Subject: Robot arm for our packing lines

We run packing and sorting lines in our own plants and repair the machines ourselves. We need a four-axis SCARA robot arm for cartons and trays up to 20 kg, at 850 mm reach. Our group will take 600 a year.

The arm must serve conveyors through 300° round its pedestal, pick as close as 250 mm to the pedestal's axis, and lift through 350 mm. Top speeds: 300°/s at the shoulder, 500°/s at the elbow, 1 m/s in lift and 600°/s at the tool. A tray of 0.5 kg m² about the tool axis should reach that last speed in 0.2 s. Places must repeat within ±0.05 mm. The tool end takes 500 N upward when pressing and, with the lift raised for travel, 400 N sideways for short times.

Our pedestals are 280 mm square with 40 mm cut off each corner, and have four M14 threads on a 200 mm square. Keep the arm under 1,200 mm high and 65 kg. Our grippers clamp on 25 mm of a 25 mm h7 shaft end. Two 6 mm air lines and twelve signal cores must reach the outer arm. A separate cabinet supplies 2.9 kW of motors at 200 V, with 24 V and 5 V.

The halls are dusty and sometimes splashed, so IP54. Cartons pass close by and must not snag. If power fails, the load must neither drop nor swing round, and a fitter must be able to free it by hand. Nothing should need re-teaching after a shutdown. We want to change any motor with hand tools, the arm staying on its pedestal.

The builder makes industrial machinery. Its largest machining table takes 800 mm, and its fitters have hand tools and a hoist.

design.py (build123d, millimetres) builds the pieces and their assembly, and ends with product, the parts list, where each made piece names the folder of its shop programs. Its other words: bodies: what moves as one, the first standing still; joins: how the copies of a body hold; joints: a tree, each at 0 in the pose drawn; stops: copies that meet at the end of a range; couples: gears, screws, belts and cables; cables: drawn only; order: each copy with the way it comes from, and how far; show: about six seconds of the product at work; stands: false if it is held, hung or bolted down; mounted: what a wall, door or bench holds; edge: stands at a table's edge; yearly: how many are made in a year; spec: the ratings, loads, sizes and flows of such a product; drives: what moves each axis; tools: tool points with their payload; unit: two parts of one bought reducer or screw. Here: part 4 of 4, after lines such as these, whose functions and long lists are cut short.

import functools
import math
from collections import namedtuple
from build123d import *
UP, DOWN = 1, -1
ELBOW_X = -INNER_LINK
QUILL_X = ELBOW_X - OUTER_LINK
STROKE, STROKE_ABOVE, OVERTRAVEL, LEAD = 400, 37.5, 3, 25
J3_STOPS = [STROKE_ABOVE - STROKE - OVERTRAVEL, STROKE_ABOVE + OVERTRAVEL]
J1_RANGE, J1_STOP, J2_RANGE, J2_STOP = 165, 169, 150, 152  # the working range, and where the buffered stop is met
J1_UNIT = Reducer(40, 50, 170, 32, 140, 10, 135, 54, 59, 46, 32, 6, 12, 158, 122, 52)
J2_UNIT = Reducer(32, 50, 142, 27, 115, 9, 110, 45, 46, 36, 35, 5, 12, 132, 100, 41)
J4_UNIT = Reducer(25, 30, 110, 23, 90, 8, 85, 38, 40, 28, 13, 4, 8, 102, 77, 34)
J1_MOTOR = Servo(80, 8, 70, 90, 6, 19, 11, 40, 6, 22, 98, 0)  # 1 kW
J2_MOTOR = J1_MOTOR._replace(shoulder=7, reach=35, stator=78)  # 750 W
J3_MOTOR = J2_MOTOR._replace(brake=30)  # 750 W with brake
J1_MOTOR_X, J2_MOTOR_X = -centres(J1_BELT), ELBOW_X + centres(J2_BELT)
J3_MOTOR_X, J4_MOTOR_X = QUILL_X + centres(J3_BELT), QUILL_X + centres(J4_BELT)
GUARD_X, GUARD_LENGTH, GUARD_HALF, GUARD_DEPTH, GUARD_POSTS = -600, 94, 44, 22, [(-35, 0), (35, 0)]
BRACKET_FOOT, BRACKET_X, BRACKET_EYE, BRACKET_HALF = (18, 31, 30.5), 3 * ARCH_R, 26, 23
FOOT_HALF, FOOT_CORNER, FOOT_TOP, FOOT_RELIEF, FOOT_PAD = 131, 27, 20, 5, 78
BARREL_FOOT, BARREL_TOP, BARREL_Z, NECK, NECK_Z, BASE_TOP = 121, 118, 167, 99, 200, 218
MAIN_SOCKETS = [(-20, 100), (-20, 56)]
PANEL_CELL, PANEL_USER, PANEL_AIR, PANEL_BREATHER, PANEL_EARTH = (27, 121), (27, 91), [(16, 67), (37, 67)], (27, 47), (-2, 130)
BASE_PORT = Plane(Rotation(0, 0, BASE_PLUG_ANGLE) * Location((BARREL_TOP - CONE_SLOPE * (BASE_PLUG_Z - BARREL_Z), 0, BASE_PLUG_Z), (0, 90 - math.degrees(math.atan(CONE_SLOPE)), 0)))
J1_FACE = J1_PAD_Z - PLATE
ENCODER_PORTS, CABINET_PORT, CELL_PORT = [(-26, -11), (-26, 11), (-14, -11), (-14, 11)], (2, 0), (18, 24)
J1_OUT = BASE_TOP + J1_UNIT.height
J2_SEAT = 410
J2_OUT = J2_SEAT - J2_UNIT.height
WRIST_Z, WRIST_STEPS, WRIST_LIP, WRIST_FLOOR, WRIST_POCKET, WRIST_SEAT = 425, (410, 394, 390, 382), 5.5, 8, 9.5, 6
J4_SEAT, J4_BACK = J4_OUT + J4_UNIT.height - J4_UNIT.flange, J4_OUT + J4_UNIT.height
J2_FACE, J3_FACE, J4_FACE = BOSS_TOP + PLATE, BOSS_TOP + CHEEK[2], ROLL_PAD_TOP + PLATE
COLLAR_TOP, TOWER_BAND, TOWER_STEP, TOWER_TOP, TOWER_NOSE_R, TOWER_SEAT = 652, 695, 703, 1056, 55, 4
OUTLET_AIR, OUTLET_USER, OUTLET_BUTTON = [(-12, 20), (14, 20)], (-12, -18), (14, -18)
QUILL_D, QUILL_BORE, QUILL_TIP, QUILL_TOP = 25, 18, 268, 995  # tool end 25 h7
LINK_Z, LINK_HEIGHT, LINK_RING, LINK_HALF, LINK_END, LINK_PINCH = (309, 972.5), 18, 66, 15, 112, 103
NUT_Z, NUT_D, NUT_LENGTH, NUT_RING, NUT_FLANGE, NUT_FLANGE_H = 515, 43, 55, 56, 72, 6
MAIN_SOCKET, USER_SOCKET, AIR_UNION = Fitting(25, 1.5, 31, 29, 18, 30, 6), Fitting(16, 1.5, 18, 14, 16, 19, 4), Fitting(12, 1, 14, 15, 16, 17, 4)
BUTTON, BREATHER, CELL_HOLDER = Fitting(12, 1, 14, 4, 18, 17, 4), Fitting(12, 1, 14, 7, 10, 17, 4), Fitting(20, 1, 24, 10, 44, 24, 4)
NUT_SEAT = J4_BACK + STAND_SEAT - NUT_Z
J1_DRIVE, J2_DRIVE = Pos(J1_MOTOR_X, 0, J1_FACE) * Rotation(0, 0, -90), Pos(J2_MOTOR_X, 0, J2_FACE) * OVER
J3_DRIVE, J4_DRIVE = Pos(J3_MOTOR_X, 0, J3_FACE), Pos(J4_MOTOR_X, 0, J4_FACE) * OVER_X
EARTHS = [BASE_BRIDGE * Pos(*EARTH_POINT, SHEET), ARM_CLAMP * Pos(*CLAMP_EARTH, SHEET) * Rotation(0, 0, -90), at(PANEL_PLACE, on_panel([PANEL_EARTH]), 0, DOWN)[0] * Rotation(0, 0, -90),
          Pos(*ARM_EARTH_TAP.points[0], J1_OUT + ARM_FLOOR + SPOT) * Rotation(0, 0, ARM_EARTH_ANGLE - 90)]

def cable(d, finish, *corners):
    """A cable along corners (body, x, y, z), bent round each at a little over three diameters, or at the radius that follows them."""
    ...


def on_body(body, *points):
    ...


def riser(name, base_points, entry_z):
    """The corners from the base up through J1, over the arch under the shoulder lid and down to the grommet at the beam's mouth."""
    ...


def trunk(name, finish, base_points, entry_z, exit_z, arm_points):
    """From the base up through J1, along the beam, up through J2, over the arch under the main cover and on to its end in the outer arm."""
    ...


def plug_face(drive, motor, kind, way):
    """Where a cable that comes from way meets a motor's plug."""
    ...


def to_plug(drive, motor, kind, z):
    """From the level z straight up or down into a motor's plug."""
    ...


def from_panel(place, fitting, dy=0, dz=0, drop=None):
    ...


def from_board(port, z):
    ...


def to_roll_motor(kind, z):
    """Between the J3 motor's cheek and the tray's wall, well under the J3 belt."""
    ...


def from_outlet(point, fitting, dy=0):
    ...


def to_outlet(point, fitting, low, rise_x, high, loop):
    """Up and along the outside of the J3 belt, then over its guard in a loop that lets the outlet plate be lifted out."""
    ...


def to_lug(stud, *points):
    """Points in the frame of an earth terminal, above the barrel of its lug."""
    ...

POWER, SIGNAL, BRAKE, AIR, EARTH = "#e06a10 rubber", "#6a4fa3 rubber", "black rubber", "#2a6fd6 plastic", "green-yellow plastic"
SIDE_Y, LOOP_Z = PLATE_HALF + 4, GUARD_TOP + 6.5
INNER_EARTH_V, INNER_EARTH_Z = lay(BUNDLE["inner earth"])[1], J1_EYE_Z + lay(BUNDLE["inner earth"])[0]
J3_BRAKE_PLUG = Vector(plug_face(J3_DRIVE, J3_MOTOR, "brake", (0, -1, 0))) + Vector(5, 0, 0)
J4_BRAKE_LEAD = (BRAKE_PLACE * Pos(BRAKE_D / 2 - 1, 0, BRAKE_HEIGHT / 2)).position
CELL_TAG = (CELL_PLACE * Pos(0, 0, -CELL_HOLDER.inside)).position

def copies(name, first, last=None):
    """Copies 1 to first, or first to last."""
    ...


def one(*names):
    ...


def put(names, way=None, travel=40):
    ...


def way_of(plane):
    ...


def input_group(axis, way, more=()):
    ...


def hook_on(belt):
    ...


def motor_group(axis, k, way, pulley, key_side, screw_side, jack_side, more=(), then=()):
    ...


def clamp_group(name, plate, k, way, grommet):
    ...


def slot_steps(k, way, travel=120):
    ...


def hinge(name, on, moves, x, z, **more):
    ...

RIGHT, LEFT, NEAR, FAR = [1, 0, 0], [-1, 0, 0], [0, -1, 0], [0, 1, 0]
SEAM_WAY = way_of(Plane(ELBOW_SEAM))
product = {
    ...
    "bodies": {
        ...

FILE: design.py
        "J4 input": one("J4 wave generator", "J4 input pulley") + copies("J4 pulley screw", 6),
        "spline nut": one("J4 reducer output", "Spline hub", "Spline nut") + copies("Hub screw", 8) + copies("Spline nut screw", 4),
        "carriage": ["Guide rod-1", *copies("Link", 2), *copies("Link bearing outer", 2), *copies("Circlip", 2), *copies("Link screw", 2), *copies("Link set screw", 2)],
        "quill": ["Quill-1", "Quill plug-1", *copies("Link bearing inner", 2), *copies("Collar", 2), *copies("Collar screw", 2), *copies("Quill circlip", 2), "Buffer washer-1", *copies("Buffer", 2)],
    },
    # Screws in turning parts, set screws, port plugs and the posts' studs also have thread locker, the gaskets a sticky back, and machined joints to the outside flange sealant
    "joins": [
        *[[c, "Floor plate-1", "press"] for c in copies("Board standoff", 4)],
        *[[c, "Cover frame-1", "press"] for c in copies("Insert", 10)], ["Cover frame-1", "Main cover-1", "glue"],
        *[[c, "Main cover-1", "press"] for c in copies("Insert", 11, 15) + copies("Outlet insert", 4)],
        *[[c, "Quill-1", "clamp"] for c in copies("Collar", 2)], *[[c, "Guide rod-1", "clamp"] for c in copies("Link", 2)], *[[c, "Quill-1", "snap"] for c in copies("Quill circlip", 2)],
        ["J1 seal-1", "J1 reducer housing-1", "press"], ["J2 seal-1", "J2 reducer housing-1", "press"], ["Quill wiper-1", "Wrist housing-1", "press"], ["Rod wiper-1", "Wrist housing-1", "press"],
        ["Dowel-1", "Inner arm-1", "press"], ["Dowel-2", "Inner arm-1", "press"], ["Dowel-3", "Outer arm-1", "press"], ["Dowel-4", "Outer arm-1", "press"],
        ["Quill plug-1", "Quill-1", "press"], ["Earth stud-1", "Harness bridge-1", "press"], ["Earth stud-2", "Harness plate-1", "press"], ["Earth stud-3", "Connector panel-1", "press"],
        *[[c, "Quill-1", "press"] for c in copies("Buffer", 2)], ["Stop sleeve-1", "Stop dog-1", "press"], *[[c, "Base-1", "glue"] for c in copies("Stop pad", 2)],
    ],
    "joints": [
        hinge("J1", "base", "inner arm", 0, J1_OUT, range=[-J1_RANGE, J1_RANGE]),
        hinge("J2", "inner arm", "outer arm", ELBOW_X, J2_OUT, range=[-J2_RANGE, J2_RANGE]),
        # J3 can go from buffer to buffer; the controller keeps it to the stroke, which leaves the overtravel free at each end.
        {"name": "J3", "type": "slide", "on": "outer arm", "moves": "carriage", "at": [QUILL_X, 0, WRIST_Z], "axis": [0, 0, 1], "range": J3_STOPS},
        hinge("J4", "carriage", "quill", QUILL_X, LINK_Z[0], range=[-360, 360]),
        hinge("J1 input", "base", "J1 input", 0, BASE_TOP), hinge("J1 rotor", "base", "J1 rotor", J1_MOTOR_X, J1_FACE),
        hinge("J2 input", "outer arm", "J2 input", ELBOW_X, J2_SEAT), hinge("J2 rotor", "outer arm", "J2 rotor", J2_MOTOR_X, J2_FACE),
        hinge("screw nut", "outer arm", "screw nut", QUILL_X, NUT_Z + NUT_SEAT), hinge("J3 rotor", "outer arm", "J3 rotor", J3_MOTOR_X, J3_FACE),
        hinge("spline nut", "outer arm", "spline nut", QUILL_X, J4_SEAT), hinge("J4 input", "outer arm", "J4 input", QUILL_X, J4_BACK), hinge("J4 rotor", "outer arm", "J4 rotor", J4_MOTOR_X, J4_FACE),
    ],
    # Each stop lies beyond the working range, and is met by urethane. A J3 buffer takes some 45 J in half its height, which is the slide and its rotor at full speed.
    "stops": [{"joint": "J1", "at": J1_STOP, "between": ["Inner arm-1", "Stop pad-2"]}, {"joint": "J1", "at": -J1_STOP, "between": ["Inner arm-1", "Stop pad-1"]},
              *[{"joint": "J2", "at": side * J2_STOP, "between": ["Stop sleeve-1", "Inner arm-1"]} for side in (1, -1)],
              {"joint": "J3", "at": J3_STOPS[1], "between": ["Buffer-1", "Wrist housing-1"]}, {"joint": "J3", "at": J3_STOPS[0], "between": ["Buffer-2", "Stop seat-1"]}],
    # Each strain-wave unit has its flexspline fixed and its circular spline as the output, so it gears down by its catalogue ratio plus one.
    "couples": [
        {"follows": "J1 input", "drive": "J1", "ratio": J1_UNIT.ratio + 1, "between": one("J1 wave generator", "J1 reducer output"), "unit": True},
        {"follows": "J1 rotor", "drive": "J1 input", "between": one("J1 motor pulley", "J1 input pulley"), "belt": "J1 belt-1"},
        {"follows": "J2 input", "drive": "J2", "ratio": -(J2_UNIT.ratio + 1), "between": one("J2 wave generator", "J2 flexspline"), "unit": True},
        {"follows": "J2 rotor", "drive": "J2 input", "between": one("Motor pulley", "J2 input pulley"), "belt": "J2 belt-1"},
        # The screw nut also makes one turn with each turn of J4, so that the quill keeps its height
        {"follows": "screw nut", "drive": "J3", "ratio": -360 / LEAD, "between": one("Screw nut", "Quill"), "unit": True},
        {"follows": "J3 rotor", "drive": "screw nut", "between": ["Motor pulley-2", "Lift pulley-1"], "belt": "J3 belt-1"},
        {"follows": "spline nut", "drive": "J4", "ratio": 1, "between": one("Spline nut", "Quill"), "unit": True},
        {"follows": "J4 input", "drive": "spline nut", "ratio": J4_UNIT.ratio + 1, "between": one("J4 wave generator", "J4 reducer output"), "unit": True},
        {"follows": "J4 rotor", "drive": "J4 input", "between": one("J4 motor pulley", "J4 input pulley"), "belt": "J4 belt-1"},
    ],
    # Rated torque is the motor's, times the gearing, at 70% through a strain-wave gear and 85% through the ball screw; J4 and the peaks are held to what the reducers and belts bear.
    # At its peak the J1 belt pulls 350 N of the 450 N that its 25 mm allow. The J3 peak only speeds up the slide and its rotor: the controller holds a press to 500 N,
    # and lowers speed and acceleration with the load and the quill's depth, so that the output bearings of J1 and J2 keep to their 850 and 580 N m of tilt.
    "drives": [
        {"joint": "J1", "by": one("J1 stator", "J1 rotor"), "rated": 178, "peak": 450, "speed": 353, "brake": False},
        {"joint": "J2", "by": one("J2 stator", "J2 rotor"), "rated": 84, "peak": 216, "speed": 564, "brake": False},
        {"joint": "J3", "by": one("J3 stator", "J3 rotor"), "rated": 850, "peak": 2000, "speed": 1120, "brake": True, "with": "J4"},
        {"joint": "J4", "by": one("J4 stator", "J4 rotor"), "rated": 27, "peak": 50, "speed": 705, "brake": True},
    ],
    "tools": [{"on": "Quill-1", "at": [QUILL_X, 0, QUILL_TIP], "payload_kg": 20}],
    # All rails come from the control cabinet, which fuses each of them. Its two-channel stop circuit makes a category 1 stop: the drives brake the axes to rest,
    # then lose their torque, and the brake rail drops. If a drive or the mains fails, a relay that drops out shorts that motor's phases through resistors, and brakes it.
    # Motor rails, 200 V three-phase from one servo drive each, by the power socket: J1 6 A (18 A peak), J2 and J3 4.5 A (14 A peak), J4 2.8 A (9 A peak); a four-core cable to each motor.
    # Brake rail, 24 V 0.8 A, switched for J3 and for J4, and release rail, 24 V 0.8 A, which the stop circuit leaves on: by the power socket, with their common return, in one four-core cable to the release button.
    # From the button a two-core lead goes to each brake. At rest its two poles pass the brake rail on; pressed, they put both coils on the release rail.
    # Encoder rail, 5 V 0.6 A, and four RS-485 pairs, by the encoder socket to the battery board: a cable from there to each encoder.
    # Backup rail, 3.6 V 0.2 mA, from the cell in the panel's holder to the battery board, whose capacitor bridges a change of cell for ten minutes, and on in the same four cables.
    # Earth, by the power socket: a core each to the panel, the base, the inner arm and the outer arm; the socket carries 24 cores. User lines: twelve signal cores and two 6 mm air tubes from the panel to the outlet.
    # The bundle is of robot cable rated for 360 degrees of twist a metre. Between its grommets it is 480 mm long at J1 and 470 mm at J2, with an arch for slack; every line unplugs at both ends.
    "cables": [
        cable(7, POWER, *on_body("base", *from_panel(MAIN_SOCKETS[0], MAIN_SOCKET, -8), (50, -47, 43), *to_plug(J1_DRIVE, J1_MOTOR, "power", 43))),
        cable(5, SIGNAL, *on_body("base", *from_board(ENCODER_PORTS[0], 34), (-8, -47, 34), plug_face(J1_DRIVE, J1_MOTOR, "encoder", RIGHT))),
        cable(6, SIGNAL, *on_body("base", *from_panel(MAIN_SOCKETS[1], MAIN_SOCKET), *from_board(CABINET_PORT, 48)[::-1])),
        cable(2.5, BRAKE, *on_body("base", CELL_TAG, *from_board(CELL_PORT, CELL_TAG.Z)[::-1])),
        trunk("J2 power", POWER, from_panel(MAIN_SOCKETS[0], MAIN_SOCKET, 8, 0, 42), 42, 497, to_plug(J2_DRIVE, J2_MOTOR, "power", 497)),
        trunk("J2 encoder", SIGNAL, from_board(ENCODER_PORTS[1], 30), 58, 505, to_plug(J2_DRIVE, J2_MOTOR, "encoder", 505)),
        trunk("J3 power", POWER, from_panel(MAIN_SOCKETS[0], MAIN_SOCKET, 0, 8, 50), 50, 486, to_plug(J3_DRIVE, J3_MOTOR, "power", 486)),
        trunk("J3 encoder", SIGNAL, from_board(ENCODER_PORTS[2], 30), 58, 493, to_plug(J3_DRIVE, J3_MOTOR, "encoder", 493)),
        trunk("J4 power", POWER, from_panel(MAIN_SOCKETS[0], MAIN_SOCKET, -2, -8, 38), 38, 498, to_roll_motor("power", 498)),
        trunk("J4 encoder", SIGNAL, from_board(ENCODER_PORTS[3], 30), 58, 505, to_roll_motor("encoder", 505)),
        trunk("brakes", BRAKE, from_panel(MAIN_SOCKETS[0], MAIN_SOCKET, 0, 0, 44), 44, 480, to_outlet(OUTLET_BUTTON, BUTTON, 480, -468, 588, (-620, -28))),
        trunk("user lines", "#808488 rubber", from_panel(PANEL_USER, USER_SOCKET, drop=54), 54, 486, to_outlet(OUTLET_USER, USER_SOCKET, 486, -475, 594, (-646, -18))),
        trunk("air 1", AIR, from_panel(PANEL_AIR[0], AIR_UNION, drop=46), 46, 492, to_outlet(OUTLET_AIR[0], AIR_UNION, 492, -482, 600, (-643, 20))),
        trunk("air 2", AIR, from_panel(PANEL_AIR[1], AIR_UNION, drop=38), 38, 499, to_outlet(OUTLET_AIR[1], AIR_UNION, 499, -489, 606, (-622, 8))),
        trunk("outer earth", EARTH, from_panel(MAIN_SOCKETS[0], MAIN_SOCKET, 6, 7, 56), 56, 501, to_lug(EARTHS[1], (0, 28, 22.5), (0, 28, 0))),
        cable(3, EARTH, *on_body("base", *from_panel(MAIN_SOCKETS[0], MAIN_SOCKET, 4, 9), *to_lug(EARTHS[0], (24, 32, 6), (0, 32, 0)))),
        cable(3, EARTH, *on_body("base", *from_panel(MAIN_SOCKETS[0], MAIN_SOCKET, -6, 8), *to_lug(EARTHS[2], (0, 27, 33), (0, 27, 0)))),
        cable(3, EARTH, *riser("inner earth", from_panel(MAIN_SOCKETS[0], MAIN_SOCKET, -8, -5, 48), 48),
              *on_body("inner arm", (-BRACKET_X - 20, INNER_EARTH_V, INNER_EARTH_Z), (-BRACKET_X - 20, 36, INNER_EARTH_Z), *to_lug(EARTHS[3], (0, 27, 30), (0, 27, 0)))),
        cable(3, BRAKE, *on_body("outer arm", *from_outlet(OUTLET_BUTTON, BUTTON, -3), (GUARD_X - 10, -SIDE_Y, LOOP_Z), (J3_BRAKE_PLUG.X, -SIDE_Y, LOOP_Z), (J3_BRAKE_PLUG.X, -SIDE_Y, J3_BRAKE_PLUG.Z), J3_BRAKE_PLUG)),
        cable(3, BRAKE, *on_body("outer arm", *from_outlet(OUTLET_BUTTON, BUTTON, 3), (GUARD_X - 50, 8 - SIDE_Y, LOOP_Z), (GUARD_X - 50, 8 - SIDE_Y, J4_BRAKE_LEAD.Z), (GUARD_X - 50, 0, J4_BRAKE_LEAD.Z), J4_BRAKE_LEAD)),
    ],
    "order": [
        put(["Base-1"]), put(["Stop pad-1"], NEAR), put(["Stop pad-2"], FAR),
        {"group": "J1 gear", "steps": input_group("J1", DOWN, ["Pulley flange"])},
        put(["@J1 gear"], UP, 80), put(copies("J1 ring screw", 12), UP, 60), put(["J1 seal-1"], UP, 70),
        # The J1 belt lies on the input pulley's lower flange while the motor's pulley, which is open on top, comes up into it.
        put(copies("Long post", 2), DOWN, 220), hook_on("J1 belt-1"),
        motor_group("J1", 1, UP, "J1 motor pulley-1", NEAR, RIGHT, LEFT), put(["@J1 motor"], DOWN, 200), *slot_steps(1, DOWN, 190),
        clamp_group("base clamp", "Harness bridge-1", 1, UP, "Grommet-1"), put(["@base clamp"], DOWN, 110), put(copies("Bridge screw", 2), DOWN, 120),
        put(["Port plug-1"], way_of(BASE_PORT)),
        # Both dowels are pressed into the bare casting, on an anvil that reaches the back of each flange through its lid's opening.
        {"group": "inner arm", "steps": [put(["Inner arm-1"]), put(["Dowel-1"], DOWN, 80), put(["Dowel-2"], UP, 60), put(["Port plug-2"], RIGHT),
                                         *[put([part], UP, 140) for part in ("Earth washer-4", "Earth lug-4", "Earth screw-1")]]},
        put(["@inner arm"], UP, 90), put(copies("J1 output screw", 12), UP, 160), put(["Cable sleeve-1"], UP, 260),
        {"group": "shoulder clamp", "steps": [put(["Harness bracket-1"]), put(["Grommet-2"], LEFT)]}, {"put": ["@shoulder clamp"], "path": [[30, 0, 0], [0, 0, 130]]}, put(copies("Sleeve screw", 4), UP, 150),
        {"group": "J2 gear", "steps": input_group("J2", UP)},
        {"group": "stop dog", "steps": [put(["Stop dog-1"]), put(["Stop sleeve-1"], DOWN)]},
        {"group": "outer arm", "steps": [put(["Outer arm-1"]), put(copies("Dowel", 3, 4), DOWN), put(["@J2 gear"], DOWN, 70), put(copies("J2 ring screw", 8), DOWN, 50), put(["J2 seal-1"], DOWN, 60),
                                         put(["@stop dog"], DOWN), put(copies("J2 ring screw", 9, 12), DOWN, 60)]},
        put(["@outer arm"], UP, 70), put(copies("J2 output screw", 12), DOWN, 110), put(["Cable sleeve-2"], DOWN, 210),
        {"group": "elbow clamp", "steps": [put(["Harness bracket-2"]), put(["Grommet-3"], RIGHT)]}, {"put": ["@elbow clamp"], "path": [[-50, 0, 0], [0, 0, -80]]}, put(copies("Sleeve screw", 5, 8), DOWN, 100),
        # The other three belts are hooked on their motors' pulleys at the bench, and go down with them over driven pulleys that are open on top.
        motor_group("J2", 2, DOWN, "Motor pulley-1", LEFT, FAR, RIGHT, then=[hook_on("J2 belt-1")]), put(["@J2 motor"], UP, 100), *slot_steps(2, UP),
        clamp_group("arm clamp", "Harness plate-1", 2, DOWN, "Grommet-4"), put(["@arm clamp"], UP, 100), put(copies("Bridge screw", 3, 4), UP, 100),
        {"group": "J4 gear", "steps": [*input_group("J4", UP), put(["Spline hub-1"], DOWN), put(copies("Hub screw", 8), DOWN, 70)]}, put(["@J4 gear"], UP, 140),
        {"group": "roll brake", "steps": [put(["Brake cup-1"]), put(one("J4 brake", "J4 brake disc"), UP), put(copies("Brake screw", 3), UP, 50)]},
        {"group": "J4 motor", "steps": [put(one("J4 stator", "J4 rotor", "J4 encoder")), put(["J4 motor key-1"], RIGHT), put(["J4 motor pulley-1"], DOWN), put(["Pulley set screw-4"], NEAR),
                                        put(["Roll motor plate-1"], DOWN), put(copies("Jack screw", 7, 8), RIGHT), hook_on("J4 belt-1"), put(["@roll brake"], DOWN), put(copies("Roll motor screw", 4), UP, 100)]},
        put(["@J4 motor"], UP, 70), *slot_steps(3, UP, 110), put(["Nut bracket-1"], UP, 60), put(copies("J4 ring screw", 8), UP, 100),
        put(one("Screw nut", "Screw nut bearing"), UP, 40), put(copies("Nut flange screw", 6), UP, 50), put(["Lift pulley-1"], UP), put(copies("Lift pulley screw", 4), UP),
        put(copies("Motor cheek", 2) + copies("Long post", 3, 4), UP, 80),
        motor_group("J3", 3, UP, "Motor pulley-2", RIGHT, FAR, RIGHT, ["J3 brake"], [hook_on("J3 belt-1")]), put(["@J3 motor"], UP, 170), put(copies("Slot washer", 13, 16), UP), put(copies("Cheek screw", 4), UP, 130),

        put(copies("Stop spacer", 4), UP, 60), put(["Stop seat-1"], UP), put(copies("Stop seat screw", 4), UP, 80), put(["Belt guard-1"], UP), put(copies("Guard screw", 2), UP),
        put(["Spline nut-1"], DOWN, 70), put(copies("Spline nut screw", 4), DOWN), put(["Rod bush-1"], DOWN, 60), put(copies("Bush screw", 4), DOWN, 50),
        {"group": "wrist", "steps": [put(["Wrist housing-1"]), put(["Quill felt-1"], DOWN), put(one("Quill wiper", "Rod wiper"), DOWN)]}, put(["@wrist"], DOWN, 50), put(copies("Wrist screw", 4), DOWN, 60),
        # The nuts wait on transfer sleeves that hold their balls, and the quill is screwed up through them, open end of its races first
        put(["Quill-1"], DOWN, 640),
        *[{"group": f"link {k}", "steps": [put([f"Link-{k}"]), put([f"Link bearing inner-{k}", f"Link bearing outer-{k}"], UP), put([f"Circlip-{k}"], UP)]} for k in (1, 2)],
        *[put([part], DOWN, 90) for part in ("Buffer-1", "Buffer washer-1", "Quill circlip-1", "@link 1", "Collar-1")], put(["Collar screw-1"], FAR),
        *[put([part], UP, 60) for part in ("Buffer-2", "Collar-2", "@link 2", "Quill circlip-2")], put(["Collar screw-2"], FAR),
        put(["Guide rod-1"], UP, 710), put(copies("Link screw", 2) + copies("Link set screw", 2), NEAR), put(["Quill plug-1"], UP),
        # The harness is threaded, laid in the grommets and plugged in here, and the jack screws tension the belts
        {"group": "floor", "steps": [put(["Floor plate-1"]), put(copies("Board standoff", 4), DOWN), put(["Battery board-1"], UP), put(copies("Board screw", 4), UP), put(["Floor gasket-1"], UP), put(copies("Shim", 6), UP)]},
        put(["@floor"], DOWN), put(copies("Floor screw", 6), DOWN),
        {"group": "panel", "steps": [put(["Connector panel-1"]), put(["Earth stud-3"], RIGHT), *[put([f"Earth {part}-3"], LEFT) for part in ("washer", "lug", "nut")],
                                     put(copies("Large O-ring", 2) + one("Middle O-ring", "Holder O-ring") + copies("Small O-ring", 3), RIGHT),
                                     put(one("Power socket", "Encoder socket", "User socket", "Breather", "Cell holder") + copies("Air union", 2), RIGHT, 60),
                                     put(copies("Socket nut", 2) + one("User socket nut", "Holder nut") + copies("Bulkhead nut", 3), LEFT, 60), put(["Panel gasket-1"], LEFT, 60), put(copies("Shim", 7, 12), LEFT)]},
        put(["@panel"], RIGHT, 60), put(copies("Panel screw", 6), RIGHT), put(["Backup cell-1"], RIGHT, 60), put(["Cell cap-1"], RIGHT),
        put(["Shoulder gasket-1"], UP), put(copies("Shim", 13, 17), UP), put(["Shoulder lid-1"], UP), put(copies("Shoulder lid screw", 5), UP),
        put(["Elbow gasket-1"], SEAM_WAY), put(copies("Shim", 18, 19), SEAM_WAY), put(["Elbow lid-1"], SEAM_WAY), put(copies("Elbow lid screw", 2), SEAM_WAY),
        {"group": "main cover", "steps": [put(["Main cover-1"]), put(["Cover frame-1"], DOWN), put(copies("Insert", 10), DOWN), put(copies("Insert", 11, 15) + copies("Outlet insert", 4), UP)]},
        put(["Cover gasket-1"], UP, 490), put(["@main cover"], UP, 490), put(copies("Cover screw", 8), DOWN, 160),
        {"put": ["Cover screw-9"], "path": [[0, 0, -50], [0, 60, 0]]}, {"put": ["Cover screw-10"], "path": [[0, 0, -50], [0, -60, 0]]},
        # The lines' loops are drawn up through the cover's window and plugged into the outlet before it is screwed down
        {"group": "outlet", "steps": [put(["Outlet plate-1"]), put(["Middle O-ring-2"] + copies("Small O-ring", 4, 6), UP),
                                      put(["User socket-2", "Brake release button-1"] + copies("Air union", 3, 4), UP), put(["User socket nut-2"] + copies("Bulkhead nut", 4, 6), DOWN)]},
        put(["Outlet gasket-1"], UP), put(["@outlet"], UP), put(copies("Outlet screw", 4), UP),
        put(["Tower gasket-1"], UP, 360), put(["Quill cover-1"], UP, 360), put(copies("Quill cover screw", 5), UP, 60),
    ],
    "show": [
        {"move": {"J1": -60, "J2": -70, "J3": 20}, "seconds": 1.1}, {"move": {"J3": -240}, "seconds": 0.7}, {"move": {"J3": 20}, "seconds": 0.7},
        {"move": {"J1": 75, "J2": 90, "J4": 270}, "seconds": 1.6}, {"move": {"J3": -240}, "seconds": 0.7}, {"move": {"J3": 20}, "seconds": 0.7},
        {"move": {"J1": 0, "J2": 0, "J3": 0, "J4": 0}, "seconds": 1.1},
    ],
    "stands": False,
    "mounted": ["Base-1"],
    # It stands on a pedestal, as the tool goes below the foot on every side
    "edge": [-1, 0, FOOT_HALF + 9],
    "spec": {"grams": 58500, "ip": 54, "volts": 200, "watts": 2900, "size": [None, None, TOWER_TOP],
             "loads": [{"on": "Quill-1", "newtons": 400, "way": FAR, "at": [QUILL_X, 0, QUILL_TIP]}, {"on": "Quill-1", "newtons": 500, "way": [0, 0, 1], "at": [QUILL_X, 0, QUILL_TIP]}]},
}
